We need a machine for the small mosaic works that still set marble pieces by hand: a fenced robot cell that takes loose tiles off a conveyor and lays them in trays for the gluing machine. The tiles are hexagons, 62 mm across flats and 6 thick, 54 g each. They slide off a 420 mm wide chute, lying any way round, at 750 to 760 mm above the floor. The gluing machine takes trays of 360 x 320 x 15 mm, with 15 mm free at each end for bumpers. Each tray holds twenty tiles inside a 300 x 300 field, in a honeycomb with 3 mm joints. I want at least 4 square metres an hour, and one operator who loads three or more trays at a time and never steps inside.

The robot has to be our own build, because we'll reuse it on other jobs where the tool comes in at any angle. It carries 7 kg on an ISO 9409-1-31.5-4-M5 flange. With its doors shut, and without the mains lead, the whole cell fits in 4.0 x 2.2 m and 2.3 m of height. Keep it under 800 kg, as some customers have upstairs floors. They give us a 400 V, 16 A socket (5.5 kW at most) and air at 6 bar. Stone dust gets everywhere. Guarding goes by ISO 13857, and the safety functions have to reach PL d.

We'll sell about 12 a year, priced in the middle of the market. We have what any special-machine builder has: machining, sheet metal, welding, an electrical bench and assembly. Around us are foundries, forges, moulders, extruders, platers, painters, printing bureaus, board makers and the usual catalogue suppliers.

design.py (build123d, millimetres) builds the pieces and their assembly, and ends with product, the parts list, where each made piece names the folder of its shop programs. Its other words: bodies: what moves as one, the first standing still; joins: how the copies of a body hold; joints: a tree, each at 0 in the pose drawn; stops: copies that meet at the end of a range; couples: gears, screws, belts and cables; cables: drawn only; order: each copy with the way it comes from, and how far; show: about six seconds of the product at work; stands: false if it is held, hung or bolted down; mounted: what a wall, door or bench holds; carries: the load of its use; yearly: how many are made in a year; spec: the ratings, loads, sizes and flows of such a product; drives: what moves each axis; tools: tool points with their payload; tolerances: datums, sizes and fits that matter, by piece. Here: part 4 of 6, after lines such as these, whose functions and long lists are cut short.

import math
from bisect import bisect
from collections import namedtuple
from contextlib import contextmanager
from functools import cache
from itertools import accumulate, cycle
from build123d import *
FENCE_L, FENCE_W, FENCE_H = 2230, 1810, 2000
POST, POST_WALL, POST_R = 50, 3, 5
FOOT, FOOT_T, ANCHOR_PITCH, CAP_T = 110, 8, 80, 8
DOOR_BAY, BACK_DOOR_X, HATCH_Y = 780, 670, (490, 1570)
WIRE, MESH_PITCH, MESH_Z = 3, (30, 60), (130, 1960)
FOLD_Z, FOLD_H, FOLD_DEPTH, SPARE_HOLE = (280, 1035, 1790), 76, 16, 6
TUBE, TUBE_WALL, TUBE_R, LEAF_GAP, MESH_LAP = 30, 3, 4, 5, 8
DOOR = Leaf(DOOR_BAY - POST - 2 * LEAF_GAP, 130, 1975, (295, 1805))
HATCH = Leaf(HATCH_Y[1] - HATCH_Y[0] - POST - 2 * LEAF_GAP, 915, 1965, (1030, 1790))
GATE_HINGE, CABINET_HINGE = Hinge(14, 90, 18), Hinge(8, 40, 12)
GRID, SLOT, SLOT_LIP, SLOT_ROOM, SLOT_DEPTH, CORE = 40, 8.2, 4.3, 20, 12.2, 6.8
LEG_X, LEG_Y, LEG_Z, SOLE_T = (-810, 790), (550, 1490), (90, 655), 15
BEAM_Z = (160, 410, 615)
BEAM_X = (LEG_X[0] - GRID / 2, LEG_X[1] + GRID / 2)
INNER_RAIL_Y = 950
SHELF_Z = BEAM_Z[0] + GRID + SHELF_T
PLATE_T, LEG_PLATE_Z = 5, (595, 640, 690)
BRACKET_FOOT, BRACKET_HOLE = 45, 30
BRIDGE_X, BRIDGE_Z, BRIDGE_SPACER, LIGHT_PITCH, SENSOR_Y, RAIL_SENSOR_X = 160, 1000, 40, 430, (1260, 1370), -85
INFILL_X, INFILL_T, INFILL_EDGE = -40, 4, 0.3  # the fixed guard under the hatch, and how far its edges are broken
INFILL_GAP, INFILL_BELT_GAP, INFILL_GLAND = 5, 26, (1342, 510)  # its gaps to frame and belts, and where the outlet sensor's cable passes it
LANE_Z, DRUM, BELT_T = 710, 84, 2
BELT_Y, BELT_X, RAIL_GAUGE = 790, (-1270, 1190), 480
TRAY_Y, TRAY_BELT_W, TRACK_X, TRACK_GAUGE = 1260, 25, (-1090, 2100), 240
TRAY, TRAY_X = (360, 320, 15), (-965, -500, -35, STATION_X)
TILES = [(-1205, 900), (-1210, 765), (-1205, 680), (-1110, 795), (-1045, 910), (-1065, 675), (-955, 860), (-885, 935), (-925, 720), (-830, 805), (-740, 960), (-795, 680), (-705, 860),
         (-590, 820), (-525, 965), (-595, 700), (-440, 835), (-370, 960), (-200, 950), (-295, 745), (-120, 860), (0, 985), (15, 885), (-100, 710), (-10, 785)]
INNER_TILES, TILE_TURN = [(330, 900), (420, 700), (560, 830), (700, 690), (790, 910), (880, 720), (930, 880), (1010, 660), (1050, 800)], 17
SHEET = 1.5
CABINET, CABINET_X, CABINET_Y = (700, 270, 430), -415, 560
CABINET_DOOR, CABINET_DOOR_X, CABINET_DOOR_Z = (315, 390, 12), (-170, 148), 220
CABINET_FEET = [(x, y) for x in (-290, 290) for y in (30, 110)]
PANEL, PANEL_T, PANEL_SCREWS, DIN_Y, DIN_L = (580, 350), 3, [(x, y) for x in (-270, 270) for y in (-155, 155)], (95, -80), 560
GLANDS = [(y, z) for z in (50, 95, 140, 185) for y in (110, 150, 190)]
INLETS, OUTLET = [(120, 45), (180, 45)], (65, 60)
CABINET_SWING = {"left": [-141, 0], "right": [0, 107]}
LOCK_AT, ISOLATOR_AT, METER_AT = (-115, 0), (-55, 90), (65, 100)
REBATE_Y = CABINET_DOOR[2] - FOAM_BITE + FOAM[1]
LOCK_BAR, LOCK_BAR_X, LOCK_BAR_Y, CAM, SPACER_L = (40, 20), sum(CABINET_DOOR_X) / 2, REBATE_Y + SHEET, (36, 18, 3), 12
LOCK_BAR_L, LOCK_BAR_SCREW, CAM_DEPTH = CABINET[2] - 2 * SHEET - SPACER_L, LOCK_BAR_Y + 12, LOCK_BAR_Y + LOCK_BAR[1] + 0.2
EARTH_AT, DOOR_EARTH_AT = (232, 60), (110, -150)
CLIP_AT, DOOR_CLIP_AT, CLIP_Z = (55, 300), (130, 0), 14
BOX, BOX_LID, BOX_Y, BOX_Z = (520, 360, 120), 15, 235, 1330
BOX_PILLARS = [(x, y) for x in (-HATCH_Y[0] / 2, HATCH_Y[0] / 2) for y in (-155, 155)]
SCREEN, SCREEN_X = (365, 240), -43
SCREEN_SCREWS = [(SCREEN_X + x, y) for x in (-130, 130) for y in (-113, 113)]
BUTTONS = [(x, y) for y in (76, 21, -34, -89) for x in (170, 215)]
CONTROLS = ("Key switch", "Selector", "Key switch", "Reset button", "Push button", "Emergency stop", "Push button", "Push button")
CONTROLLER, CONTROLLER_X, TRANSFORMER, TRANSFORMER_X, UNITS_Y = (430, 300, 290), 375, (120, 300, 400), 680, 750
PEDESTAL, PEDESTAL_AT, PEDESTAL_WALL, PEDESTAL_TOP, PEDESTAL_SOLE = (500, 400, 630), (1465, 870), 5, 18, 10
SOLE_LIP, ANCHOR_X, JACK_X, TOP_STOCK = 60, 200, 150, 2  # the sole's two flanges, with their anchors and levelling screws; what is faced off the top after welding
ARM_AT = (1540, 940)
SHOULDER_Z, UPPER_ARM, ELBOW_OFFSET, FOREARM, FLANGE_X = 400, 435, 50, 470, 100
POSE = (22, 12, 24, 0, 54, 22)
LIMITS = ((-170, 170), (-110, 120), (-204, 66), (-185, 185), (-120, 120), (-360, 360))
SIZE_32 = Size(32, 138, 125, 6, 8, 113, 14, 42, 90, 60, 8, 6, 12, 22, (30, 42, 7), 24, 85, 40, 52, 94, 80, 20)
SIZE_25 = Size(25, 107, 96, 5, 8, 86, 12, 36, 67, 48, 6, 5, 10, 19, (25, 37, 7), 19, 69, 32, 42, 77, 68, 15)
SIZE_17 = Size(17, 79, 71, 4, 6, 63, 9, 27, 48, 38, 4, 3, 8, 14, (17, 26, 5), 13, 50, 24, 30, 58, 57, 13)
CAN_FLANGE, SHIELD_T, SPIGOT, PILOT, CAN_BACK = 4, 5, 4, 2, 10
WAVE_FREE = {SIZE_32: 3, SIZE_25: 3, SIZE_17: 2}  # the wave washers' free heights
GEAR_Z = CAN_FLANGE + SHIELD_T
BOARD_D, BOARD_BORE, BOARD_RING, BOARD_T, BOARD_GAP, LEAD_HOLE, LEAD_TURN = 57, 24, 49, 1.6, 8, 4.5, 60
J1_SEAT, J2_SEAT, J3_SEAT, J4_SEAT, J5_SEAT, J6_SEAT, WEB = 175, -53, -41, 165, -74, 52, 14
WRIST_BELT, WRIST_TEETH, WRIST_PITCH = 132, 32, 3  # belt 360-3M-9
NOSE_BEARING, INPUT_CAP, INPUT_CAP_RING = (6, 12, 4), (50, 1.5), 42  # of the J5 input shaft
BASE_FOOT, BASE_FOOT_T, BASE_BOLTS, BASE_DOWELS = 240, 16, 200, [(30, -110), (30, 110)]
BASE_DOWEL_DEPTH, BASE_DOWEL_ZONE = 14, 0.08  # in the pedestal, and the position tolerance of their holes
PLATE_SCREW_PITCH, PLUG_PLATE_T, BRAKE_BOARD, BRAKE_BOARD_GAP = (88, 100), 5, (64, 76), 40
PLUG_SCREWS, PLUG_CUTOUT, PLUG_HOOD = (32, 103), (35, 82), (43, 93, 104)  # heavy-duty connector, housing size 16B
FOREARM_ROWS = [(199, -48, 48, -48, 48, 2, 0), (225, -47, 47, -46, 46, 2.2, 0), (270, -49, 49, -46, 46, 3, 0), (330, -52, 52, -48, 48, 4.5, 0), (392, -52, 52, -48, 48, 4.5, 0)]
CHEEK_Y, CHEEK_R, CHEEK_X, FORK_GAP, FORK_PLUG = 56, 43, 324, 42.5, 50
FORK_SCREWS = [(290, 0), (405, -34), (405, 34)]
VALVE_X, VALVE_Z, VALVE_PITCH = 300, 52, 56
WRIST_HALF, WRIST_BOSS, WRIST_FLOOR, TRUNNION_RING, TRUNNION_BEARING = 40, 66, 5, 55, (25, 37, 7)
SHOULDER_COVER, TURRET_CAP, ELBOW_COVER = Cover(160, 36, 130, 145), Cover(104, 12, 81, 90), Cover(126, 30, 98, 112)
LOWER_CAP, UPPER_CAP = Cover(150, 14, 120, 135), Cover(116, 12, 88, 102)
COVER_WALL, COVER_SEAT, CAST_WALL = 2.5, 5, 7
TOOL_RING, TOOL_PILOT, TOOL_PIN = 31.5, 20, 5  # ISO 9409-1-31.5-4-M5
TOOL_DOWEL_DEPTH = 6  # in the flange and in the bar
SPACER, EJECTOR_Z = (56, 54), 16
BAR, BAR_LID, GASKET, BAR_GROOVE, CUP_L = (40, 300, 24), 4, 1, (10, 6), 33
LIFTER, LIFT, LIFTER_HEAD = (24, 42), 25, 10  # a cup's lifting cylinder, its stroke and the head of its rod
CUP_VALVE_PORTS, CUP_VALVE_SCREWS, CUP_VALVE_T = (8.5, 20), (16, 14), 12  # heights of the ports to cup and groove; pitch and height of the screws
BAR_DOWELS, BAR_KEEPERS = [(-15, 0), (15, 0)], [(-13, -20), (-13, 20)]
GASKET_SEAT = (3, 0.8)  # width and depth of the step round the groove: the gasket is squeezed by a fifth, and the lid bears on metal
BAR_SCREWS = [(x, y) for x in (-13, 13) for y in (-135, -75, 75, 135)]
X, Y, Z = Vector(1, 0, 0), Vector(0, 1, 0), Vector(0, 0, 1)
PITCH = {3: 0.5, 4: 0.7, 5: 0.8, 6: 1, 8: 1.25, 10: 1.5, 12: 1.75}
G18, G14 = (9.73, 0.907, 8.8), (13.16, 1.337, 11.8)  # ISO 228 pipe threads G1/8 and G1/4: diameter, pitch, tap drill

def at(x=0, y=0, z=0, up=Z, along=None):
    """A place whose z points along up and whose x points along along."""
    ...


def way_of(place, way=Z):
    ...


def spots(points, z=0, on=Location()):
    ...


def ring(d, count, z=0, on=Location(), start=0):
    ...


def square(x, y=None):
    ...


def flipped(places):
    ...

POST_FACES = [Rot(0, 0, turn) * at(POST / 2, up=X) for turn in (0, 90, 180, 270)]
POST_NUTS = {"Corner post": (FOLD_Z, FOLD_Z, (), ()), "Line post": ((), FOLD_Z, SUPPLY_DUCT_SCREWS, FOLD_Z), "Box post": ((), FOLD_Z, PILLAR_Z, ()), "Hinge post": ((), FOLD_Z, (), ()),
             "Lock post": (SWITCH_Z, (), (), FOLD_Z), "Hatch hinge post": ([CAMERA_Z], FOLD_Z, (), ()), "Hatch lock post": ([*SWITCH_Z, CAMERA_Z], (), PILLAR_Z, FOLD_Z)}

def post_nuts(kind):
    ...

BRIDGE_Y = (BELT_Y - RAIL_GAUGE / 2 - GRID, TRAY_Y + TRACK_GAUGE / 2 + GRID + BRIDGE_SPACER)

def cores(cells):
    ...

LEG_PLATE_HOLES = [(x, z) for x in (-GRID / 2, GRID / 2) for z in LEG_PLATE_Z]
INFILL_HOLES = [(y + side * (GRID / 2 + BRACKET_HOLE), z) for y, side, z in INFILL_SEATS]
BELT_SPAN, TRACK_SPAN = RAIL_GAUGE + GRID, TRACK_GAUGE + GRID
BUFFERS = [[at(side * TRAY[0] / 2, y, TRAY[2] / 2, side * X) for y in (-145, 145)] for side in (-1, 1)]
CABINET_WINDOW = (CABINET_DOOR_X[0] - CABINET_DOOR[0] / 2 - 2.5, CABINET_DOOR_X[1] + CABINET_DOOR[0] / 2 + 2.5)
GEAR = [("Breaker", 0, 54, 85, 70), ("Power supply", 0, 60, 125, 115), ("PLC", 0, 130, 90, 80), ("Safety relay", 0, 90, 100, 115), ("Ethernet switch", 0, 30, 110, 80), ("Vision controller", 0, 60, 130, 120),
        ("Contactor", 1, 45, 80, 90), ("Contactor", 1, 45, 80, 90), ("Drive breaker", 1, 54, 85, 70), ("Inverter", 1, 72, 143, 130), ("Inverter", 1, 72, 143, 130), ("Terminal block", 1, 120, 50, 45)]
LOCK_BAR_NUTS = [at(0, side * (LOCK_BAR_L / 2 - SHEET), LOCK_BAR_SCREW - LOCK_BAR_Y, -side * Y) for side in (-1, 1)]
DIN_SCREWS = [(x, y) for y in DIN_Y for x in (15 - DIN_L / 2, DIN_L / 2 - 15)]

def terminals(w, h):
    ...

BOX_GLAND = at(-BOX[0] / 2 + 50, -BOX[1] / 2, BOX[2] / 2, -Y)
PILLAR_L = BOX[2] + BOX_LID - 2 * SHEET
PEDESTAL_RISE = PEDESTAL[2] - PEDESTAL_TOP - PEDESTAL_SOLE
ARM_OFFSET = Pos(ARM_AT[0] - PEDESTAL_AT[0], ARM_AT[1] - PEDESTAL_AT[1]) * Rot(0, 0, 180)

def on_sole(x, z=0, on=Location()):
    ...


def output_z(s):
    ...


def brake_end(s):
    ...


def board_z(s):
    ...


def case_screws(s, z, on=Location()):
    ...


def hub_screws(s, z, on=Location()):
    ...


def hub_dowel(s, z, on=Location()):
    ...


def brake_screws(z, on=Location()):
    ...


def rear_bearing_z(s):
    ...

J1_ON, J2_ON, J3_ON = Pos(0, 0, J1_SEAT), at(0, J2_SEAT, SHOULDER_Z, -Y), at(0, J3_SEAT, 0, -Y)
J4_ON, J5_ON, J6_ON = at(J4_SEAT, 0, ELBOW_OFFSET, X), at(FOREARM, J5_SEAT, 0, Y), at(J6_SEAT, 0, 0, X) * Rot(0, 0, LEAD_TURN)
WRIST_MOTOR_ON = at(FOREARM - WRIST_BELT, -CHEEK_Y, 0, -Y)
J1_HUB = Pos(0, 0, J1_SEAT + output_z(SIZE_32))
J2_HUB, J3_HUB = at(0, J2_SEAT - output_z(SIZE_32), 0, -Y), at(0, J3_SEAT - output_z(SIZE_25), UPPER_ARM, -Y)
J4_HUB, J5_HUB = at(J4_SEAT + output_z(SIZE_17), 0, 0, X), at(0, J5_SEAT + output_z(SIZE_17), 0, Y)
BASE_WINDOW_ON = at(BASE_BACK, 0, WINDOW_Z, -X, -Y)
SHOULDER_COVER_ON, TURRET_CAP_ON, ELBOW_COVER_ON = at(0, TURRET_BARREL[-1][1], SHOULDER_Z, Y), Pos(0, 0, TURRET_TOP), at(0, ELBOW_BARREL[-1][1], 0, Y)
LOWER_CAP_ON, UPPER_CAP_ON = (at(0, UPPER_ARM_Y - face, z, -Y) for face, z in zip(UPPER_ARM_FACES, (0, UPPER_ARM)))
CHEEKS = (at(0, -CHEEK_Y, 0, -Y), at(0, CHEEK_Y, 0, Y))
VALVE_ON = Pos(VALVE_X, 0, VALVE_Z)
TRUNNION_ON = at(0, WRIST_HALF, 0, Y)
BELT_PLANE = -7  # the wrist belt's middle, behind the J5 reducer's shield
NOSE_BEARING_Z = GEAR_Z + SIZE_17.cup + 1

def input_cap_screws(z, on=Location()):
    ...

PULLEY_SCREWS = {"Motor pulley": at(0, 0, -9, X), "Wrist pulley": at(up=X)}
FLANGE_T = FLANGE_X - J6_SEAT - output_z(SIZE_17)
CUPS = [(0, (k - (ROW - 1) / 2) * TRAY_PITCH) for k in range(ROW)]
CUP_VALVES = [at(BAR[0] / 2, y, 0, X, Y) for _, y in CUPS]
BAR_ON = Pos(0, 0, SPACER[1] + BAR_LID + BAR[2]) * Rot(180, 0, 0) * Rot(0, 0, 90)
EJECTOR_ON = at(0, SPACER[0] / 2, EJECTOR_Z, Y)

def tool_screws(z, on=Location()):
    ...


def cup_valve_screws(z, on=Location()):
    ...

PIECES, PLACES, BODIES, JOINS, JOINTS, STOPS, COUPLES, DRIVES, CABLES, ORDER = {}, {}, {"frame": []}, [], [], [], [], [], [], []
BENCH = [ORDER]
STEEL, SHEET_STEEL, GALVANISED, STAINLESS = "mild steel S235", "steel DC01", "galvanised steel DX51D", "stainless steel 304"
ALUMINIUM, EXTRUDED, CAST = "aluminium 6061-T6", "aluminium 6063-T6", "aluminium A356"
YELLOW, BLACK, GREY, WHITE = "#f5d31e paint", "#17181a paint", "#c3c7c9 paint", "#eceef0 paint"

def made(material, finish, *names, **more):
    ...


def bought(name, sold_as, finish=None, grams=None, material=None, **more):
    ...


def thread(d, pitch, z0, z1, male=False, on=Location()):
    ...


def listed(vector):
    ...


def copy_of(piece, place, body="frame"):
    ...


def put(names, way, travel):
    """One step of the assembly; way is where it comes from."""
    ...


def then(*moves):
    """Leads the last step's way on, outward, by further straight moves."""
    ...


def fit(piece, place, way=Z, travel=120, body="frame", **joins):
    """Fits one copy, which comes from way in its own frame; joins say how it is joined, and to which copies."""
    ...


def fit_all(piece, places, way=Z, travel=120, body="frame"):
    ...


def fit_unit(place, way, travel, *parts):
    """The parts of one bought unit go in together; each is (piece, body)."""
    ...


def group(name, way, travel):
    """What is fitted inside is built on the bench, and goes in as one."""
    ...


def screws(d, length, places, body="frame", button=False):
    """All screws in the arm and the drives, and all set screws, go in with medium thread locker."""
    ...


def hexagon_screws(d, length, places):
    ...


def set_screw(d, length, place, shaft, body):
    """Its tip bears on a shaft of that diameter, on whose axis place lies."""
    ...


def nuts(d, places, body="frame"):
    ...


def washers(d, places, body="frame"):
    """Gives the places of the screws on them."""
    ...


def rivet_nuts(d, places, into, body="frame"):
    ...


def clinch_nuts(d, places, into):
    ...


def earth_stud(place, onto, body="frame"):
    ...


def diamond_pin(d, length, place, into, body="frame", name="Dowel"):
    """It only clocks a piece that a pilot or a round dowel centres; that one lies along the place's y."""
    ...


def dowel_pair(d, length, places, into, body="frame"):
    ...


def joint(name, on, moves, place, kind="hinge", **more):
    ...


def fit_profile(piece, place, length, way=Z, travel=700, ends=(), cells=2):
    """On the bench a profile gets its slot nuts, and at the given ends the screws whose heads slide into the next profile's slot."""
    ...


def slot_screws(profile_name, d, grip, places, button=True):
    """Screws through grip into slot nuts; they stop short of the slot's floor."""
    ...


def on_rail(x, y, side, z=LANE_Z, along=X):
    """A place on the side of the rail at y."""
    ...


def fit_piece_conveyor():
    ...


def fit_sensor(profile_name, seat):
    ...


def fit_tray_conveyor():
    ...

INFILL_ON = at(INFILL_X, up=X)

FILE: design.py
def fit_infill_brackets(profiles, seats):
    for name, (y, side, z) in zip(profiles, seats):
        foot = INFILL_X + INFILL_T
        fit("Lane bracket", at(foot, y + side * GRID / 2, z, X, side * Z), -Y, 60)
        slot_screws(name, 8, PLATE_T, [on_rail(foot + LANE_Z + u - LEG_Z[1], y, side, z) for _, u in cores(2)])


def bolt_infill(points):
    """The nuts lie inside the fence."""
    screws(8, 20, flipped(spots(points, 0, INFILL_ON)), button=True)
    nuts(8, spots(points, INFILL_T + PLATE_T, INFILL_ON))


def fit_infill():
    """It is lowered over the low rails before the conveyors; the tray conveyor brings its two upper brackets."""
    with group("infill", Z, 700):
        fit("Infill", INFILL_ON)
        fit_all("Cable gland", flipped(spots([INFILL_GLAND], 0, INFILL_ON)), Z, 30)
        fit_all("Ring nut M20", spots([INFILL_GLAND], INFILL_T, INFILL_ON), Z, 15)
    bolt_infill(INFILL_HOLES[:2])

def fit_conveyors(legs, beams):
    feet = lambda *ys: [slot_screws(beam, 8, PLATE_T, [at(x, y, LEG_Z[1], Z, Y) for y in ys]) for beam, x in zip(beams, BEAM_X)]
    fit_infill()
    rails, belt = fit_piece_conveyor()
    feet(BELT_Y + BELT_SPAN / 2 + BRACKET_HOLE)
    for x in LEG_X:
        seat = at(x, LEG_Y[0] - GRID / 2, 0, -Y)
        fit("Leg plate", seat)
        slot_screws(rails[0], 8, PLATE_T, spots([p for p in LEG_PLATE_HOLES if p[1] > LEG_Z[1]], 0, seat))
        slot_screws(legs[x, LEG_Y[0]], 8, PLATE_T, [p * Rot(0, 0, 90) for p in spots([p for p in LEG_PLATE_HOLES if p[1] < LEG_Z[1]], 0, seat)])
    tracks, belts = fit_tray_conveyor()
    feet(*(TRAY_Y + side * ((TRACK_GAUGE - GRID) / 2 - BRACKET_HOLE) for side in (-1, 1)))
    bolt_infill(INFILL_HOLES[2:])
    for rail, y, side, gap in zip((rails[0], tracks[1]), BRIDGE_Y, (-1, 1), (0, BRIDGE_SPACER)):
        seats = spots(cores(2), 0, on_rail(BRIDGE_X, y - side * (GRID + gap), side))
        if gap:
            fit_all("Bridge spacer", seats)
        fit_profile("Bridge leg", Pos(BRIDGE_X, y, LANE_Z - GRID), 0, side * Y, 100, [BRIDGE_Z - LANE_Z + GRID], 1)
        slot_screws(rail, 8, GRID + gap, seats, button=False)
    bridge = fit_profile("Bridge beam", at(BRIDGE_X, BRIDGE_Y[0] - GRID / 2, BRIDGE_Z + GRID, Y, -X), BRIDGE_Y[1] - BRIDGE_Y[0] + GRID, Y, 1100)
    face = lambda y, along=-Y: at(BRIDGE_X - GRID / 2, y, BRIDGE_Z + GRID / 2, -X, along)
    fit("Light bar", face(BELT_Y))
    slot_screws(bridge, 6, 4, [face(BELT_Y + side * LIGHT_PITCH / 2) for side in (-1, 1)])
    for profile_name, seat in (*((bridge, face(y, Y)) for y in SENSOR_Y), (rails[0], on_rail(RAIL_SENSOR_X, LEG_Y[0], -1, LANE_Z + GRID / 2))):
        fit_sensor(profile_name, seat)
    fit("Air unit", AIR_UNIT_ON)
    slot_screws(rails[0], 6, 4, spots([(-100, 0), (100, 0)], 0, AIR_UNIT_ON))
    top = LANE_Z + DRUM / 2 + BELT_T
    for k, x in enumerate(TRAY_X, 1):
        with group(f"tray {k}", Z, 100):
            tray = fit("Tray", Pos(x, TRAY_Y, top), rests=belts)
            for end in BUFFERS:
                JOINS.extend([buffer, tray, "press"] for buffer in fit_all("Tray buffer", [Pos(x, TRAY_Y, top) * p for p in end], Z, 20))
    JOINS.extend([tile, belt, "rests"] for tile in fit_all("Tile", [Pos(x, y, top) * Rot(0, 0, TILE_TURN * k) for k, (x, y) in enumerate(TILES + INNER_TILES)], Z, 50))


AIR_UNIT_ON, EARTH_LUG_ON = on_rail(310, LEG_Y[0], -1, LANE_Z + GRID / 2), on_rail(0, INNER_RAIL_Y, 1, BEAM_Z[0] + GRID / 2)


# ---------------------------------------------------------------- fitting: cabinet, operator box and pedestal
made(SHEET_STEEL, GREY, "Cabinet shell", "Cabinet left side", "Cabinet right side", "Cabinet front", "Cabinet rebate", "Cabinet left door", "Cabinet right door", "Lock bar", "Door lip", "Operator box", "Operator lid")
made(GALVANISED, "zinc steel", "Gear plate")
made(STEEL, "#d5d9dd paint", "Pedestal half", "Pedestal sole", "Pedestal top")
for hand in ("Left", "Right"):
    for part in ("pin", "socket"):
        bought(f"{hand} hinge {part}", f"weld-on hinge 8 x 40, {hand.lower()} hand", GREY, 9, STEEL)
bought("Lock case", "quarter-turn cabinet lock with key", "black plastic", 45, threads=[thread(22, 1, 0, 0.5 - CAM_DEPTH, True)])
bought("Lock barrel", "quarter-turn cabinet lock with key", "zinc steel", 30, threads=[thread(5, 0.8, 0.5 - CAM_DEPTH - CAM[2], 8 - CAM_DEPTH)])
bought("Lock cam", "flat cam 36 for a quarter-turn lock", "zinc steel", 17, STEEL)
for name, form, grams in (("Cabinet seal", "strip 12 x 3", 11), ("Lip seal", "strip 12 x 3", 2), ("Box seal", "T section 12 x 3.5", 8)):
    bought(name, f"self-adhesive EPDM foam {form}, cut to length", "#9a9da0 rubber", grams, "foam")
bought("Cable clip", "self-adhesive cable clip 13", "white plastic", 2, "PA6")
bought("DIN rail", "mounting rail EN 60715 35 x 7.5", "zinc steel", 190, STEEL)
bought("Plate spacer", "spacer sleeve 5.5 x 10 x 12", "zinc steel", 5, STEEL)
for name, sold_as, finish, grams in (
        ("Breaker", "circuit breaker, three poles, 400 V C16", "white plastic", 360), ("Drive breaker", "circuit breaker, three poles, 400 V C6", "white plastic", 360),
        ("Power supply", "rail power supply 400 V to 24 V 10 A with fused outputs", "aluminium", 900),
        ("PLC", "PLC 24 V with Ethernet, 24 inputs, 16 outputs and sensor supply", "#3b3f45 plastic", 550), ("Safety relay", "programmable safety relay 24 V, eight input pairs, monitored reset, five safe outputs, PL d", "yellow plastic", 520),
        ("Vision controller", "fanless vision controller 24 V 25 W with rail clip, a powered GigE camera port and Ethernet", "#3b3f45 paint", 950),
        ("Ethernet switch", "Ethernet switch 24 V, five ports", "#50555c plastic", 250), ("Terminal block", "row of 24 terminals 4 mm2 with earth terminals", "#9a9da0 plastic", 220),
        ("Contactor", "contactor 400 V 12 A, coil 24 V", "#6d7278 plastic", 380), ("Inverter", "frequency inverter 400 V 0.37 kW with safe torque off and rail clip", "#2d3035 plastic", 900)):
    bought(name, sold_as, finish, grams)
for name, sold_as, finish, grams in (
        ("Isolator", "rotary isolator, three poles, 400 V 25 A, single-hole mounting", "#b81f24 plastic", 160),
        ("Hour meter", "hour meter 24 V", "#dfe1e3 plastic", 45), ("Push button", "push button 22 with legend holder, 24 V", "black plastic", 45), ("Reset button", "lit push button 22 with legend holder, 24 V", "#2a6fd0 plastic", 50),
        ("Selector", "selector switch 22 with legend holder, 24 V", "black plastic", 50), ("Key switch", "key switch 22 with legend holder, 24 V", "black plastic", 75), ("Emergency stop", "emergency stop button 40, two break contacts, 24 V", "#d8202a plastic", 80)):
    bought(name, sold_as, finish, grams, threads=[thread(22, 1, 0, -42, True)])
bought("Isolator plate", "front plate for the rotary isolator", "#e8c81e plastic", 12)
bought("Stop collar", "yellow collar for the emergency stop", "#f0cc1e plastic", 8)
for d, pitch in ((20, 1.5), (22, 1), (32, 1.5), (40, 1.5)):
    bought(f"Ring nut M{d}", f"lock nut M{d} x {pitch}", "black plastic", 3, threads=[thread(d, pitch, 0, 5)])
bought("Cable gland", "cable gland M20", "#8d9194 plastic", 9, threads=[thread(20, 1.5, 0, -10, True)])
bought("Conduit gland", "conduit fitting M32", "black plastic", 22, threads=[thread(32, 1.5, 0, -10, True)])
bought("Inlet gland", "conduit fitting M40", "black plastic", 34, threads=[thread(40, 1.5, 0, -10, True)])
bought("Pillar", "hexagon spacer 10 x 132, M6 male and M5 female", "zinc steel", 88, STEEL, threads=[thread(6, 1, 0, -13, True), thread(5, 0.8, PILLAR_L, PILLAR_L - 14)])
bought("Touch panel", "touch panel 14 inch, 24 V 25 W, Ethernet", "#77797e plastic", 2600, threads=[thread(4, 0.7, 0, 7, on=Pos(x - SCREEN_X, y)) for x, y in SCREEN_SCREWS])
bought("Touch glass", "touch panel 14 inch, 24 V 25 W, Ethernet", "#dcd8cc plastic", 260)
bought("Robot controller", "six-axis robot controller 230 V 3 kVA with servo drives, six monitored two-pole brake outputs, safe zone and standstill monitoring PL d, belt tracking, Ethernet, pendant socket and fan", "#9fa4a8 paint", 21000)
bought("Transformer", "cased transformer 400 V to 230 V 3 kVA with thermal cut-out and 16 A output fuse", "#303234 paint", 28000)

CABINET_ON = Pos(CABINET_X, CABINET_Y, SHELF_Z)
GEAR_PLATE_ON = CABINET_ON * at(0, CABINET[1] - SHEET - SPACER_L, CABINET[2] / 2, -Y)
CABINET_SIDES = [CABINET_ON * at(x, 0, 0, X) for x in (-CABINET[0] / 2, CABINET[0] / 2 - SHEET)]
BOX_ON = at(-POST / 2, BOX_Y, BOX_Z, -X, -Y)
LID_ON = BOX_ON * Pos(0, 0, BOX[2] + BOX_LID)
TERMINALS = {}  # for each unit in the cabinet, its next free terminal


def fit_through(piece, place, d, body="frame", collar=None):
    """A device or gland that goes through a sheet from outside and takes a ring nut inside."""
    if collar:
        with group(piece.lower(), way_of(place), 80):
            fit(piece, place, body=body)
            fit(collar, place, -Z, 60, body, snap=f"{piece}-1")
    else:
        fit(piece, place, Z, 60, body)
    fit(f"Ring nut M{d}", place * Pos(0, 0, -SHEET) * Rot(180, 0, 0), Z, 50 if d == 22 else 20, body)


def fit_lock(place, door):
    body = "cabinet lock"
    unit = fit_unit(place, Z, 60, ("Lock case", door), ("Lock barrel", body))
    fit("Ring nut M22", place * Pos(0, 0, -SHEET) * Rot(180, 0, 0), Z, 50, door)
    fit("Lock cam", place * Pos(0, 0, -CAM_DEPTH), -Z, 20, body)
    screws(5, 8, flipped([place * Pos(0, 0, -CAM_DEPTH - CAM[2])]), body, button=True)
    joint(body, door, body, place, range=[-90, 0], holds_by=unit)
    STOPS.extend({"joint": body, "at": end, "between": unit} for end in (-90, 0))


def fit_cabinet():
    w, d, h = CABINET
    with group("cabinet", Z, 600):
        shell = fit("Cabinet shell", CABINET_ON * at(0, d, h / 2, -Y))
        sides = [fit(f"Cabinet {hand} side", place, way, weld=shell) for hand, place, way in zip(("left", "right"), CABINET_SIDES, (-Z, Z))]  # TIG, ground flush
        rebate = CABINET_ON * at(sum(CABINET_WINDOW) / 2, REBATE_Y + SHEET, CABINET_DOOR_Z, -Y)
        with group("cabinet front", -Y, 120):
            front = fit("Cabinet front", CABINET_ON * at(0, SHEET, 0, -Y))
            frame = fit("Cabinet rebate", rebate, -Z, 40, weld=front)
        JOINS.extend([front, other, "weld"] for other in (shell, *sides))
        fit("Cabinet seal", rebate * Pos(0, 0, SHEET), Z, 40, glue=frame)
        earth_stud(CABINET_SIDES[1] * Pos(*EARTH_AT) * Rot(180, 0, 0), sides[1])
        then(-60 * X, -400 * Y)
        earth_stud(CABINET_SIDES[1] * Pos(*EARTH_AT, SHEET), sides[1])
        fit("Cable clip", CABINET_SIDES[1] * at(*CLIP_AT, 0, -Z), Z, 60, glue=sides[1])
        then(-400 * Y)
        for piece, size, places in (("Inlet gland", 40, flipped(spots(INLETS, 0, CABINET_SIDES[0]))), ("Conduit gland", 32, spots([OUTLET], SHEET, CABINET_SIDES[1])), ("Cable gland", 20, spots(GLANDS, SHEET, CABINET_SIDES[1]))):
            for place in places:
                fit_through(piece, place, size)
                then(-60 * way_of(place), 20 * Z, -400 * Y)
        fit_all("Plate spacer", spots(PANEL_SCREWS, -SPACER_L, GEAR_PLATE_ON), Z, 300)
        with group("control gear", -Y, 400):
            plate = fit("Gear plate", GEAR_PLATE_ON)
            clinch_nuts(5, spots(PANEL_SCREWS, PANEL_T, GEAR_PLATE_ON), plate)
            clinch_nuts(5, flipped(spots(DIN_SCREWS, 0, GEAR_PLATE_ON)), plate)
            rails = fit_all("DIN rail", [GEAR_PLATE_ON * Pos(0, y, PANEL_T) for y in DIN_Y])
            screws(5, 8, spots(DIN_SCREWS, PANEL_T + 1, GEAR_PLATE_ON), button=True)
            free = [35 - DIN_L / 2] * 2
            for name, row, width, high, deep in GEAR:
                place = GEAR_PLATE_ON * Pos(free[row] + width / 2, DIN_Y[row], PANEL_T)
                TERMINALS[fit(name, place, Z, 30, snap=rails[row])] = cycle(spots(terminals(width, high), 0.7 * deep, place))
                free[row] += width + 14
        screws(5, 20, flipped(spots(PANEL_SCREWS, -SPACER_L - SHEET, GEAR_PLATE_ON)), button=True)
        upright, screwed = CABINET_ON * at(LOCK_BAR_X, LOCK_BAR_Y, SHEET + LOCK_BAR_L / 2, Y), CABINET_ON * Pos(LOCK_BAR_X, LOCK_BAR_SCREW)
        with group("lock bar", Z, 35):
            bar = fit("Lock bar", upright)
            for nut in LOCK_BAR_NUTS:
                clinch_nuts(5, [upright * nut], bar)
        then(-150 * Y)
        BENCH[-1][-1]["turn"] = {"at": listed((screwed * Pos(LOCK_BAR[0] / 2, 0, SHEET)).position), "axis": [0, 1, 0], "angle": 35}  # it passes the opening aslant
        fit("Plate spacer", screwed * Pos(0, 0, SHEET + LOCK_BAR_L), Y, 40)
        then(-60 * Z, 60 * X, -200 * Y)
        screws(5, 20, [screwed * Pos(0, 0, h)], button=True)
        screws(5, 8, flipped([screwed]), button=True)
    screws(5, 8, spots(CABINET_FEET, SHEET, CABINET_ON), button=True)
    then(25 * Z, -400 * Y)
    for hand, x, side in zip(("left", "right"), CABINET_DOOR_X, (-1, 1)):
        body, face = f"cabinet {hand} door", CABINET_ON * at(x, 0, CABINET_DOOR_Z, -Y)
        axis = CABINET_ON * Pos(x + side * (CABINET_DOOR[0] + 2.5) / 2, -CABINET_HINGE.d / 2 - 1, CABINET_DOOR_Z)
        with group(body, -Y, 150):
            door = fit(f"Cabinet {hand} door", face * Rot(0, 180, 0), body=body)
            earth_stud(face * at(side * DOOR_EARTH_AT[0], DOOR_EARTH_AT[1], -SHEET, -Z), door, body)
            for z in (-130, 130):  # the pins are welded on before the cabinet is coated, and the doors hung while open
                pin, socket = fit_unit(axis * Pos(0, 0, z), -Y, 30, (f"{hand.title()} hinge pin", "frame"), (f"{hand.title()} hinge socket", body))
                JOINS.extend([[pin, front, "weld"], [socket, door, "weld"]])
            if side > 0:
                for piece, point, collar in (("Isolator", ISOLATOR_AT, "Isolator plate"), ("Hour meter", METER_AT, None)):
                    fit_through(piece, face * Pos(*point), 22, body, collar)
                fit_lock(face * Pos(*LOCK_AT), body)
                fit("Cable clip", face * at(*DOOR_CLIP_AT, -SHEET, -Z), Z, 30, body, glue=door)
            else:
                lip = CABINET_ON * at(x + CABINET_DOOR[0] / 2 - 2 * SHEET, LOCK_BAR_Y, CABINET_DOOR_Z, -Y, Z)
                fit("Lip seal", lip, -Y, 30, body, glue=fit("Door lip", lip, -Z, 30, body, weld=door))
        joint(body, "frame", body, axis, range=CABINET_SWING[hand], lifts_off=True, holds_by="hand", **({"after": {"cabinet right door": 90}} if side < 0 else {}))
        STOPS.append({"joint": body, "at": 0, "between": ["Door lip-1", bar] if side < 0 else ["Lip seal-1", door]})
    for piece, (w, d, _), x in (("Robot controller", CONTROLLER, CONTROLLER_X), ("Transformer", TRANSFORMER, TRANSFORMER_X)):
        fit(piece, Pos(x, UNITS_Y, SHELF_Z), Z, 600)
        screws(6, 12, spots(square(w - 40, d + 24), 3, Pos(x, UNITS_Y, SHELF_Z)))


def fit_operator_box():
    fit("Box seal", BOX_ON * Pos(0, 0, BOX[2]), Z, 30, glue=fit("Operator box", BOX_ON))
    fit_all("Pillar", spots(BOX_PILLARS, SHEET, BOX_ON), Z, 150)
    fit_through("Conduit gland", BOX_ON * BOX_GLAND, 32)
    with group("operator lid", -X, 150):
        fit("Operator lid", LID_ON * Rot(0, 180, 0))
        JOINS.append([*fit_unit(LID_ON * Pos(SCREEN_X, 0), Z, 80, ("Touch panel", "frame"), ("Touch glass", "frame")), "glue"])
        screws(4, 8, flipped(spots(SCREEN_SCREWS, -SHEET, LID_ON)), button=True)
        for piece, point in zip(CONTROLS, BUTTONS):
            fit_through(piece, LID_ON * Pos(*point), 22, collar="Stop collar" if piece == "Emergency stop" else None)
    screws(5, 12, spots(BOX_PILLARS, 0, LID_ON), button=True)


def fit_pedestal():
    place = Pos(*PEDESTAL_AT)
    with group("pedestal", Z, 700):
        sole = fit("Pedestal sole", place)
        halves = [fit("Pedestal half", place * at(0, -side * PEDESTAL[1] / 2, PEDESTAL_SOLE + PEDESTAL_RISE / 2, side * Y, Z), -Z, 300, weld=sole) for side in (1, -1)]  # MIG
        JOINS.append([*halves, "weld"])
        top = fit("Pedestal top", place * Pos(0, 0, PEDESTAL[2] - PEDESTAL_TOP), weld=halves)
        earth_stud(place * at(-PEDESTAL[0] / 2, PEDESTAL[1] / 4, SHELF_Z, -X), halves[1])
    hexagon_screws(12, 25, on_sole(JACK_X, 25, place))  # they level the top before the sole is grouted
    dowel_pair(8, 24, spots(BASE_DOWELS, PEDESTAL[2] - BASE_DOWEL_DEPTH, place * ARM_OFFSET), top)


# ---------------------------------------------------------------- fitting: arm and tool
made(CAST, WHITE, "Base", "Turret", "Upper arm", "Elbow", "Forearm", "Wrist")  # the foundry treats them to T6 before they are machined
made("PA12", "#e2e4e6 plastic", "Shoulder cover", "Turret cap", "Lower cap", "Upper cap", "Elbow cover", "Belt cover", "Cable cover")
made("steel C45", "steel", "Trunnion", "Input shaft")
made("steel C45", "zinc steel", "Tool flange")
made(STAINLESS, "stainless steel", "Input cap")
made(ALUMINIUM, "aluminium", "Input shield", "Bearing carrier", "Suction bar", "Bar lid", "Connector plate")
made(ALUMINIUM, "#1c1d20 paint", "Tool spacer")
made("rubber EPDM", "black rubber", "Bar gasket")
made("FR4", "green", "Encoder board", "Brake board")
# For each size: the motor's watts, the brake's N m, and the grams of stator, rotor, brake, reducer case, output and wave generator
RATINGS = {SIZE_32: (750, 3, 620, 210, 560, 1500, 1150, 450), SIZE_25: (400, 1.5, 330, 120, 340, 700, 530, 210), SIZE_17: (200, 0.6, 135, 45, 180, 320, 230, 90)}
for s, (watts, holding, *grams) in RATINGS.items():
    made(ALUMINIUM, "aluminium", f"Motor can {s.name}", f"Motor shield {s.name}")
    made("steel C45", "steel", f"Rotor shaft {s.name}")
    made(STAINLESS, "stainless steel", f"Cable tube {s.name}")
    motor, brake = f"frameless servo motor {s.stator}, 230 V {watts} W", f"spring-applied holding brake 24 V {holding} N m"
    reducer = f"hollow strain wave reducer size {s.name} with crossed roller bearing and seals"
    bought(f"Stator {s.name}", motor, "copper", grams[0])
    bought(f"Rotor {s.name}", motor, "blackened steel", grams[1])
    bought(f"Brake {s.name}", brake, "blackened steel", grams[2], threads=[thread(3, 0.5, 0, 7.5, on=p) for p in ring(BOARD_RING, 3, brake_end(s))])
    bought(f"Wave washer {s.name}", f"wave washer for a bearing of {s.bearing[1]}, three waves, strip 0.3, free height {WAVE_FREE[s]}", "blackened steel", 1, "spring steel", flexible=True)
    bought(f"Brake disc {s.name}", brake, "steel", 25)
    bought(f"Reducer case {s.name}", reducer, "steel", grams[3], "alloy steel 42CrMo4")
    bought(f"Reducer output {s.name}", reducer, "steel", grams[4], "alloy steel 42CrMo4", threads=[thread(s.hub_screw, PITCH[s.hub_screw], 0, -2 * s.hub_screw - 1, on=p) for p in hub_screws(s, output_z(s))])
    bought(f"Wave generator {s.name}", reducer, "blackened steel", grams[5], "alloy steel 42CrMo4")
    bought(f"Encoder ring {s.name}", f"magnetic encoder ring {s.bearing[0]} x 40 x 4", "blackened steel", 16)
    bought(f"V-ring {s.name}", f"V-ring seal for a shaft of {s.body}", "black rubber", 5, "rubber NBR")
BEARINGS = {SIZE_32.bearing: "6806", SIZE_25.bearing: "6805", SIZE_17.bearing: "6803", NOSE_BEARING: "MR126"}
for (size, number), grams in zip(BEARINGS.items(), ((9, 17), (7, 15), (2.5, 4.5), (0.6, 1.1))):
    for part, share in zip(("inner", "outer"), grams):
        bought(f"Bearing {number} {part}", f"sealed ball bearing {number}-2RS, {' x '.join(map(str, size))}", "steel", share, "bearing steel 100Cr6")
for name, length in (("Board spacer", BOARD_GAP), ("Board post", BRAKE_BOARD_GAP)):
    bought(name, f"hexagon spacer 5.5 x {length}, M3 male and female", "brass", length / 5, "brass C360", threads=[thread(3, 0.5, 0, -5, True), thread(3, 0.5, length, length - 6)])
bought("Motor plug", "keyed in-line plug and socket with latch, six crimp poles, 600 V 13 A", "black plastic", 4, "PA6")
for name, form, grams in (("Motor pulley", "with hub and flanges", 20), ("Wrist pulley", "plain", 13)):
    bought(name, f"timing pulley 3M, 32 teeth, {form}", "aluminium", grams, ALUMINIUM, threads=[thread(4, 0.7, 14.5, 8.5, on=PULLEY_SCREWS[name])])
bought("Wrist belt", "timing belt 360-3M-9", "black rubber", 9, "rubber CR")
bought("Fork plug", "ribbed rubber blanking plug 50", "black rubber", 30, "rubber NBR")
bought("Arm connector", "heavy-duty keyed connector, size 16B, 46 poles 500 V 16 A and earth, with hood", "#4a4d52 paint", 620)
bought("Valve block", "valve manifold with two solenoid valves 24 V, gauge and an eight-pole socket", "#4a4c50 paint", 420)
bought("Ejector", "in-line vacuum ejector with blow-off, vacuum switch, silencer and sealant-coated G1/4 stud", "#2450b8 plastic", 140, threads=[thread(*G14[:2], 0, -9, True)])
bought("Suction cup", "bellows suction cup 32 with G1/8 fitting and sealing ring", "#9fd0b4 rubber", 14, "rubber NBR", threads=[thread(*G18[:2], 0, -7, True)])
bought("Cup valve", "3/2 solenoid valve for vacuum, 24 V 1 W, with flange seal and plug", "#2a3a78 plastic", 22)
for name, finish, grams, port in (("Lifter case", "aluminium", 32, thread(*G18[:2], 0, -6, True)), ("Lifter rod", "steel", 14, thread(*G18[:2], LIFTER[1] + LIFTER_HEAD, LIFTER[1] + LIFTER_HEAD - 8))):
    bought(name, f"vacuum lifting cylinder 20 x {LIFT} with square rod, return spring and sealed G1/8 stud", finish, grams, threads=[port])
bought("O-ring", "ORING 10x1.5")

LINKS = ("frame", "turret", "upper arm", "elbow", "forearm", "wrist", "flange")
FRAMES = list(accumulate([Pos(*ARM_AT, PEDESTAL[2]) * Rot(0, 0, 180), Rot(0, 0, POSE[0]), Pos(0, 0, SHOULDER_Z) * Rot(0, POSE[1], 0), Pos(0, 0, UPPER_ARM) * Rot(0, POSE[2], 0),
                          Pos(0, 0, ELBOW_OFFSET) * Rot(POSE[3], 0, 0), Pos(FOREARM, 0, 0) * Rot(0, POSE[4], 0), Rot(POSE[5], 0, 0)], lambda a, b: a * b))
FLANGE_HUB = at(FLANGE_X - FLANGE_T, 0, 0, X)
TOOL_ON = FRAMES[6] * at(FLANGE_X, 0, 0, X, -Z)
# For each axis: size, the link that carries the cartridge and its seat there, the link on the output and its hub, ratio, the mean and peak N m that the gear bears, degrees a second
Drive = namedtuple("Drive", "size carrier seat driven hub ratio mean peak speed")
AXES = [Drive(SIZE_32, 0, J1_ON, 1, J1_HUB, 100, 281, 400, 250), Drive(SIZE_32, 1, J2_ON, 2, J2_HUB, 120, 281, 450, 220), Drive(SIZE_25, 3, J3_ON, 2, J3_HUB, 100, 140, 200, 280),
        Drive(SIZE_17, 3, J4_ON, 4, J4_HUB, 80, 35, 56, 400), Drive(SIZE_17, 4, J5_ON, 5, J5_HUB, 80, 35, 56, 400), Drive(SIZE_17, 5, J6_ON, 6, FLANGE_HUB, 50, 34, 44, 600)]
MOTOR_RPM, EFFICIENCY = 3000, 0.75
# The crossed rollers of J1 and J4 bear 313 and 64 N m of tilt in running. With 7 kg on the flange at full reach they carry 158 and 39 at rest, so the controller
#   lowers its acceleration with the load that is entered: there to 360 degrees a second squared, which makes 241 and 64.
MOTORS = [FRAMES[a.carrier] * (WRIST_MOTOR_ON if a.seat is J5_ON else a.seat) for a in AXES]


def fit_bearing(size, place, way, inner_body, outer_body, shaft, housing=None):
    """Without a housing to press it into, the outer ring is a slip fit."""
    inner, outer = fit_unit(place, way, 110, (f"Bearing {BEARINGS[size]} inner", inner_body), (f"Bearing {BEARINGS[size]} outer", outer_body))
    JOINS.extend([[inner, shaft, "press"]] + [[outer, housing, "press"]] * bool(housing))


def fit_motor(k, geared=True):
    """Stator, magnets and brake hub are bonded. Bearings and wave generator are pressed on by their inner rings, with the bare shaft's other end on the anvil.
    The rear bearing locates the rotor; the front one floats. The brake has its own screws, and carries the encoder board."""
    s, on, body, spinning = AXES[k].size, MOTORS[k], LINKS[AXES[k].carrier], f"J{k + 1} rotor"
    piece = lambda name: f"{name} {s.name}"
    can = fit(piece("Motor can"), on, body=body)
    stator = fit(piece("Stator"), on, body=body, glue=can)
    with group(spinning, way_of(on), 150):
        shaft = fit(piece("Rotor shaft"), on, body=spinning)
        rotor = fit(piece("Rotor"), on, body=spinning, glue=shaft)
        fit_bearing(s.bearing, on, Z, spinning, body, shaft)
        fit(piece("Wave washer"), on * Pos(0, 0, s.bearing[2]), body=body)
        fit(piece("Motor shield"), on, body=body)
        cam = fit(piece("Wave generator"), on, body=spinning, press=shaft) if geared else None
    fit_bearing(s.bearing, on * Pos(0, 0, rear_bearing_z(s)), -Z, spinning, body, shaft)
    JOINS.append([fit_unit(on, -Z, 60, (piece("Brake"), body), (piece("Brake disc"), spinning))[1], shaft, "glue"])
    screws(3, 25 if s is SIZE_32 else 20, brake_screws(brake_end(s), on), body)
    fit(piece("Encoder ring"), on * Pos(0, 0, brake_end(s) - 5), -Z, 30, spinning, glue=shaft)
    back = on * Pos(0, 0, board_z(s)) * Rot(180, 0, 0)
    fit_all("Board spacer", ring(BOARD_RING, 3, -BOARD_GAP, back), Z, 30, body)
    fit("Encoder board", back, Z, 30, body)
    screws(3, 6, ring(BOARD_RING, 3, BOARD_T, back), body)
    if k < 5:
        fit("Motor plug", ring(BOARD_RING, 1, BOARD_T + 1, back, -LEAD_TURN)[0], Z, 30, body)
    joint(spinning, body, spinning, on)
    return cam, [stator, rotor]


def fit_reducer(k, cam, spinning):
    """Its dowel is pressed in first, with the anvil inside the empty cup. Then it slides over its wave generator, onto the shield's pilot."""
    a = AXES[k]
    s, on, hub = a.size, FRAMES[a.carrier] * a.seat, FRAMES[a.driven] * a.hub * Pos(0, 0, -output_z(a.size))
    case, output = copy_of(f"Reducer case {s.name}", on, LINKS[a.carrier]), copy_of(f"Reducer output {s.name}", hub, LINKS[a.driven])
    with group(f"J{k + 1} reducer with dowel", way_of(on), 80):
        put([case, output], way_of(on), 80)
        diamond_pin(s.dowel, 2 * s.dowel, hub_dowel(s, -s.dowel, FRAMES[a.driven] * a.hub), output, LINKS[a.driven])
    axis = FRAMES[k + 1] * at(up=(Z, Y, Y, X, Y, X)[k])
    JOINTS.append({"name": f"J{k + 1}", "type": "hinge", "on": LINKS[k], "moves": LINKS[k + 1], "at": listed(hub.position), "axis": listed(way_of(axis)), "range": [limit - POSE[k] for limit in LIMITS[k]]})
    sense = round(way_of(on).dot(way_of(axis))) * (1 if a.driven > a.carrier else -1)
    COUPLES.append({"follows": spinning, "drive": f"J{k + 1}", "ratio": -sense * a.ratio, "between": [cam, output], "unit": True})
    return case, output


def drive(k, motor):
    """Rated at the motor's continuous torque through the gear."""
    a = AXES[k]
    through_gear = RATINGS[a.size][0] / (MOTOR_RPM * math.pi / 30) * a.ratio * EFFICIENCY
    DRIVES.append({"joint": f"J{k + 1}", "by": motor, "rated": int(min(through_gear, a.mean)), "peak": a.peak, "speed": a.speed, "brake": True})


def fit_cartridge(k):
    """Motor and reducer go into the casting as one, and one ring of screws holds reducer, shield and can."""
    a, on = AXES[k], MOTORS[k]
    s, body, driven = a.size, LINKS[a.carrier], LINKS[a.driven]
    with group(f"J{k + 1} cartridge", way_of(on), 200):
        cam, motor = fit_motor(k)
        case, output = fit_reducer(k, cam, f"J{k + 1} rotor")
        if k < 4:
            fit(f"Cable tube {s.name}", on * Pos(0, 0, board_z(s) - 2), Z, 160, driven, glue=output)
    screws(s.screw, 5 * s.screw + 5, case_screws(s, GEAR_Z + s.lip, on), body)
    if k < 4:
        fit(f"V-ring {s.name}", on, Z, 30, body, press=case)
    drive(k, motor)


def fit_hub_screws(k, floor, way_in=None):
    """J1 to J4 have a washer under each head."""
    a = AXES[k]
    d, body, places = a.size.hub_screw, LINKS[a.driven], hub_screws(a.size, floor, FRAMES[a.driven] * a.hub)
    if k < 4:
        places = washers(d, places, body)
        then(way_in)
    screws(d, {8: 25, 6: 20}.get(d, floor + 8 - floor % 2), places, body)
    if way_in:
        then(way_in)


def fit_cover(piece, k, on, places):
    """On a bead of sealant that stays soft"""
    fit(piece, FRAMES[k] * on, Z, 60, LINKS[k])
    screws(4, 12, [FRAMES[k] * on * p * Pos(0, 0, COVER_SEAT) for p in places], LINKS[k])


def fit_pulley(piece, place, way, body):
    pulley = fit(piece, place, way, 40, body)
    set_screw(4, 5, place * PULLEY_SCREWS[piece], SIZE_17.bearing[0], body)
    return pulley

def fit_wrist():
    """The J5 motor lies across the forearm and drives its reducer by a toothed belt; it is pulled along its slots to 40 N and locked.
    A hollow trunnion carries the wrist's other side."""
    s, on, fore, wrist = SIZE_17, FRAMES[4] * J5_ON, FRAMES[4], FRAMES[5]
    with group("J5 motor", way_of(MOTORS[4]), 150):
        _, motor = fit_motor(4, geared=False)
        pulleys = [fit_pulley("Motor pulley", MOTORS[4] * Pos(0, 0, -CHEEK_Y - J5_SEAT - BELT_PLANE), Z, "J5 rotor")]
    screws(4, 16, case_screws(s, GEAR_Z, MOTORS[4]), "forearm")
    drive(4, motor)
    fit("Wrist", wrist, way_of(wrist.inverse() * fore, X), 150, "wrist")
    with group("J5 reducer", -way_of(on), 120):
        shaft = fit("Input shaft", on, body="J5 input")
        fit_bearing(s.bearing, on, Z, "J5 input", "forearm", shaft)
        fit("Input shield", on, body="forearm")
        fit("Input cap", on * Pos(0, 0, -INPUT_CAP[1]), -Z, 30, "forearm")
        screws(3, 8, input_cap_screws(-INPUT_CAP[1], on), "forearm")
        cam = fit("Wave generator 17", on, body="J5 input", press=shaft)
        fit_bearing(NOSE_BEARING, on * Pos(0, 0, NOSE_BEARING_Z), Z, "J5 input", "wrist", shaft)
        fit_reducer(4, cam, "J5 input")
        pulleys.append(fit_pulley("Wrist pulley", on * Pos(0, 0, BELT_PLANE), -Z, "J5 input"))
    joint("J5 input", "forearm", "J5 input", on)
    screws(4, 22, flipped(case_screws(s, CAN_FLANGE, on)), "forearm")
    fit_hub_screws(4, WRIST_FLOOR, 120 * way_of(on))
    belt = fit("Wrist belt", on * Pos(-WRIST_BELT / 2, 0, BELT_PLANE), -Z, 40, "forearm")
    COUPLES.append({"follows": "J5 rotor", "drive": "J5 input", "between": pulleys, "belt": belt})
    trunnion = fit("Trunnion", wrist * TRUNNION_ON, body="wrist")
    screws(3, 10, ring(TRUNNION_RING, 4, 4, wrist * TRUNNION_ON, 45), "wrist")
    cheek = fore * CHEEKS[1] * Pos(FOREARM, 0)
    with group("bearing carrier", way_of(cheek), 60):
        carrier = fit("Bearing carrier", cheek, body="forearm")
        fit_bearing(TRUNNION_BEARING, cheek * Pos(0, 0, -TRUNNION_BEARING[2]), -Z, "wrist", "forearm", trunnion, carrier)
    screws(4, 12, case_screws(s, 4, cheek), "forearm")


def fit_lifter(k, place):
    body = f"cup {k}"
    unit = fit_unit(place, Z, 30, ("Lifter case", "flange"), ("Lifter rod", body))
    fit("Suction cup", place * Pos(0, 0, LIFTER[1] + LIFTER_HEAD), Z, 30, body)
    joint(body, "flange", body, place, "slide", range=[0, LIFT])
    STOPS.extend({"joint": body, "at": end, "between": unit} for end in (0, LIFT))
    DRIVES.append({"joint": body, "by": unit, "rated": 10, "peak": 10, "speed": 150, "brake": False})


def fit_tool():
    """Two dowels locate the bar on the spacer and two screws keep it there, so the tool goes on and comes off as one."""
    hub, on = FRAMES[6] * FLANGE_HUB, FRAMES[6] * at(FLANGE_X, 0, 0, X)
    bar, quarter = on * BAR_ON, Rot(0, 0, 90)
    with group("flange with dowel", way_of(hub), 60):  # pressed in while the loose flange lies on the anvil
        flange_name = fit("Tool flange", hub, body="flange")
        diamond_pin(TOOL_PIN, 12, on * Pos(TOOL_RING / 2, 0, -TOOL_DOWEL_DEPTH) * quarter, flange_name, "flange")
    fit_hub_screws(5, FLANGE_T - 5)
    with group("tool", way_of(on), 60):
        manifold = fit("Suction bar", bar, body="flange")
        fit("Bar gasket", bar * Pos(0, 0, BAR[2] - GASKET_SEAT[1]), body="flange")
        fit("Bar lid", bar * Pos(0, 0, BAR[2]), body="flange")
        screws(4, 12, spots(BAR_SCREWS, BAR[2] + BAR_LID, bar), "flange", button=True)
        dowel_pair(4, 16, [pin * quarter for pin in spots(BAR_DOWELS, BAR[2] - TOOL_DOWEL_DEPTH, bar)], manifold, "flange")
        with group("ejector head", way_of(bar), 60):
            fit("Tool spacer", on, body="flange")
            fit("Ejector", on * EJECTOR_ON, Z, 40, "flange")
            fit("O-ring", on * Pos(0, 0, SPACER[1] - 0.6), Z, 20, "flange")
        screws(4, 35, flipped(spots(BAR_KEEPERS, 0, bar)), "flange")
        fit_all("Cup valve", [bar * valve for valve in CUP_VALVES], Z, 20, "flange")
        screws(3, 16, [place for valve in CUP_VALVES for place in cup_valve_screws(CUP_VALVE_T, bar * valve)], "flange")
        for k, place in enumerate(flipped(spots(CUPS, 0, bar)), 1):
            fit_lifter(k, place)
    screws(5, 90, flipped(tool_screws(0, bar)), "flange")


J6_PLUG_ON = at(390, CHEEK_Y + 16, 9, -X, Y)  # J6's own lead reaches through the trunnion, to its plug under the cable cover


def fit_arm():
    """The arm is built on the bench from the base outward, and lowered onto the pedestal's dowels."""
    with group("arm", Z, 500):
        fit("Base", FRAMES[0])
        fit_cartridge(0)
        window = FRAMES[0] * BASE_WINDOW_ON
        with group("connector plate", way_of(window), 80):
            fit("Connector plate", window)
            fit("Arm connector", window * Pos(0, 0, PLUG_PLATE_T))
            screws(4, 8, spots(square(*PLUG_SCREWS), PLUG_PLATE_T + 4, window))
            board, posts = window * Pos(0, 0, -BRAKE_BOARD_GAP) * Rot(180, 0, 0), square(BRAKE_BOARD[0] - 9, BRAKE_BOARD[1] - 9)
            fit_all("Board post", spots(posts, -BRAKE_BOARD_GAP, board), Z, 30)
            fit("Brake board", board)
            screws(3, 6, spots(posts, BOARD_T, board))
        screws(4, 10, spots(square(*PLATE_SCREW_PITCH), PLUG_PLATE_T, window))
        fit("Turret", FRAMES[1], Z, 100, "turret")
        fit_hub_screws(0, SIZE_32.floor, 300 * Z)
        fit_cartridge(1)
        fit("Upper arm", FRAMES[2], -Y, 100, "upper arm")
        fit_hub_screws(1, SIZE_32.floor, 60 * way_of(FRAMES[2], -Y))
        with group("elbow", way_of(FRAMES[3], Y), 100):
            fit("Elbow", FRAMES[3], body="elbow")
            fit_cartridge(2)
            fit_cartridge(3)
        fit_hub_screws(2, SIZE_25.floor, 60 * way_of(FRAMES[2], -Y))
        forearm = fit("Forearm", FRAMES[4], X, 100, "forearm")
        fit_hub_screws(3, SIZE_17.floor, 350 * way_of(FRAMES[4], X))
        fit("Fork plug", FRAMES[4] * at(FOREARM_ROWS[-1][0] - 14, 0, 0, X), Z, 160, "forearm", press=forearm)
        fit_wrist()
        fit_cartridge(5)
        fit("Motor plug", FRAMES[4] * J6_PLUG_ON, X, 20, "forearm")
        for piece, k, on, cover in (("Shoulder cover", 1, SHOULDER_COVER_ON, SHOULDER_COVER), ("Turret cap", 1, TURRET_CAP_ON, TURRET_CAP), ("Lower cap", 2, LOWER_CAP_ON, LOWER_CAP),
                                    ("Upper cap", 2, UPPER_CAP_ON, UPPER_CAP), ("Elbow cover", 3, ELBOW_COVER_ON, ELBOW_COVER)):
            fit_cover(piece, k, on, ring(cover.ring, 4, start=45))
        for piece, cheek in zip(("Belt cover", "Cable cover"), CHEEKS):
            fit_cover(piece, 4, cheek, spots(FORK_SCREWS))
        fit("Valve block", FRAMES[4] * VALVE_ON, body="forearm")
        screws(5, 14, spots([(-VALVE_PITCH / 2, 0), (VALVE_PITCH / 2, 0)], 6, FRAMES[4] * VALVE_ON), "forearm")
        fit_tool()
    ways_out = [[300 * X]] * 2 + [[-100 * X, -aside * Y, 600 * X] for aside in (300, 100)]
    for k, (bolt, way_out) in enumerate(zip(spots(square(BASE_BOLTS), BASE_FOOT_T, FRAMES[0]), ways_out), 1):
        with group(f"base bolt {k}", Z, 40):
            screws(12, 35, washers(12, [bolt]))
        then(*way_out)


# ---------------------------------------------------------------- fitting: fence
made(STEEL, YELLOW, *POST_NUTS, "Post foot", "Post cap")
made(STEEL, BLACK, "Door hinge stile", "Door lock stile", "Door rail", "Door mid rail", "Hatch hinge stile", "Hatch lock stile", "Hatch rail", "Top bar", "Camera beam")
made(SHEET_STEEL, "zinc steel", "Bar saddle", "Head plate")
bought("Panel clip", "fence panel clip, oval, for M6", "black plastic", 25, "PA6-GF30")
for part in ("Gate hinge pin", "Gate hinge socket"):
    bought(part, "weld-on lift-off hinge 14 x 90, bright", "steel", 60, STEEL)
bought("Bar sleeve", "spacer sleeve 9 x 12 x 27", "zinc steel", 10, STEEL)
bought("Handle", "bridge handle 130", "#c81e28 plastic", 90, "PA6-GF30")
bought("Door switch", "RFID guard lock with escape release, spring-locked bolt 1000 N, 24 V to free it, two channels, PL e", "black plastic", 450)
bought("Door actuator", "coded tongue for the guard lock", "black plastic", 60)
bought("Camera", "GigE vision camera, 2/3 inch sensor of 5 megapixels, 5 W over its Ethernet cable, with 8 mm lens", "#3a62a8 paint", 380)

CORNERS = [(0, 0), (DOOR_BAY, 0), (FENCE_L, 0), (FENCE_L, FENCE_W / 2), (FENCE_L, FENCE_W), (BACK_DOOR_X + DOOR_BAY, FENCE_W), (BACK_DOOR_X, FENCE_W), (0, FENCE_W), (0, HATCH_Y[1]), (0, HATCH_Y[0])]
# Which post stands at each, and how far it is turned
POSTS = [("Box post", 0), ("Lock post", 90), ("Corner post", 90), ("Line post", 0), ("Corner post", 180), ("Hinge post", -90), ("Lock post", -90), ("Corner post", -90), ("Hatch hinge post", 0), ("Hatch lock post", 0)]
BAYS = [(at(*a, along=Vector(b) - Vector(a)), round(math.dist(a, b))) for a, b in zip(CORNERS, CORNERS[1:] + CORNERS[:1])]
LEAVES = {0: ("front door", "Door", DOOR), 5: ("back door", "Door", DOOR), 8: ("hatch", "Hatch", HATCH)}
HINGE_AXIS = Pos((POST + LEAF_GAP) / 2, -POST / 2 - GATE_HINGE.d / 2 - 1)


def fit_post(k):
    kind, place = POSTS[k][0], Pos(*CORNERS[k]) * Rot(0, 0, POSTS[k][1])
    with group(f"post {k + 1}", Vector(CORNERS[k]) - Vector(FENCE_L, FENCE_W) / 2, 250):
        foot = fit("Post foot", place)
        post = fit(kind, place, weld=foot)  # MIG fillet
        fit("Post cap", place * Pos(0, 0, FENCE_H - CAP_T), weld=post)
        for z in LEAVES[k][2].hinges if k in LEAVES else ():
            fit("Gate hinge pin", BAYS[k][0] * HINGE_AXIS * Pos(0, 0, z), -Y, weld=post)
        if kind == "Hatch lock post":
            earth_stud(place * POST_FACES[0] * Pos(0, SHELF_Z), post)
        for face in post_nuts(kind):
            rivet_nuts(6, [place * nut for nut in face], post)
    then(FENCE_H * Z)


def fit_panel(bay, length):
    piece = f"Mesh panel {length}"
    bought(piece, f"welded guard mesh 30 x 60 x 3 with three folds, {length - POST} x {MESH_Z[1] - MESH_Z[0]}", "#2a2c3c paint", round(5.5 * (length - POST)), STEEL)
    panel = fit(piece, bay * Pos(POST / 2, 0), -Y, 300)
    for x, side in ((POST / 2, X), (length - POST / 2, -X)):
        places = [bay * at(x, 0, z, side, Y) for z in FOLD_Z]
        JOINS.extend([clip, panel, "clamp"] for clip in fit_all("Panel clip", places, Z, WIRE + 1))
        then(45 * way_of(bay, Y), FENCE_H * Z)
        screws(6, 25, [p * Pos(0, 0, 12) for p in places], button=True)
        then(30 * way_of(bay, Y), FENCE_H * Z)
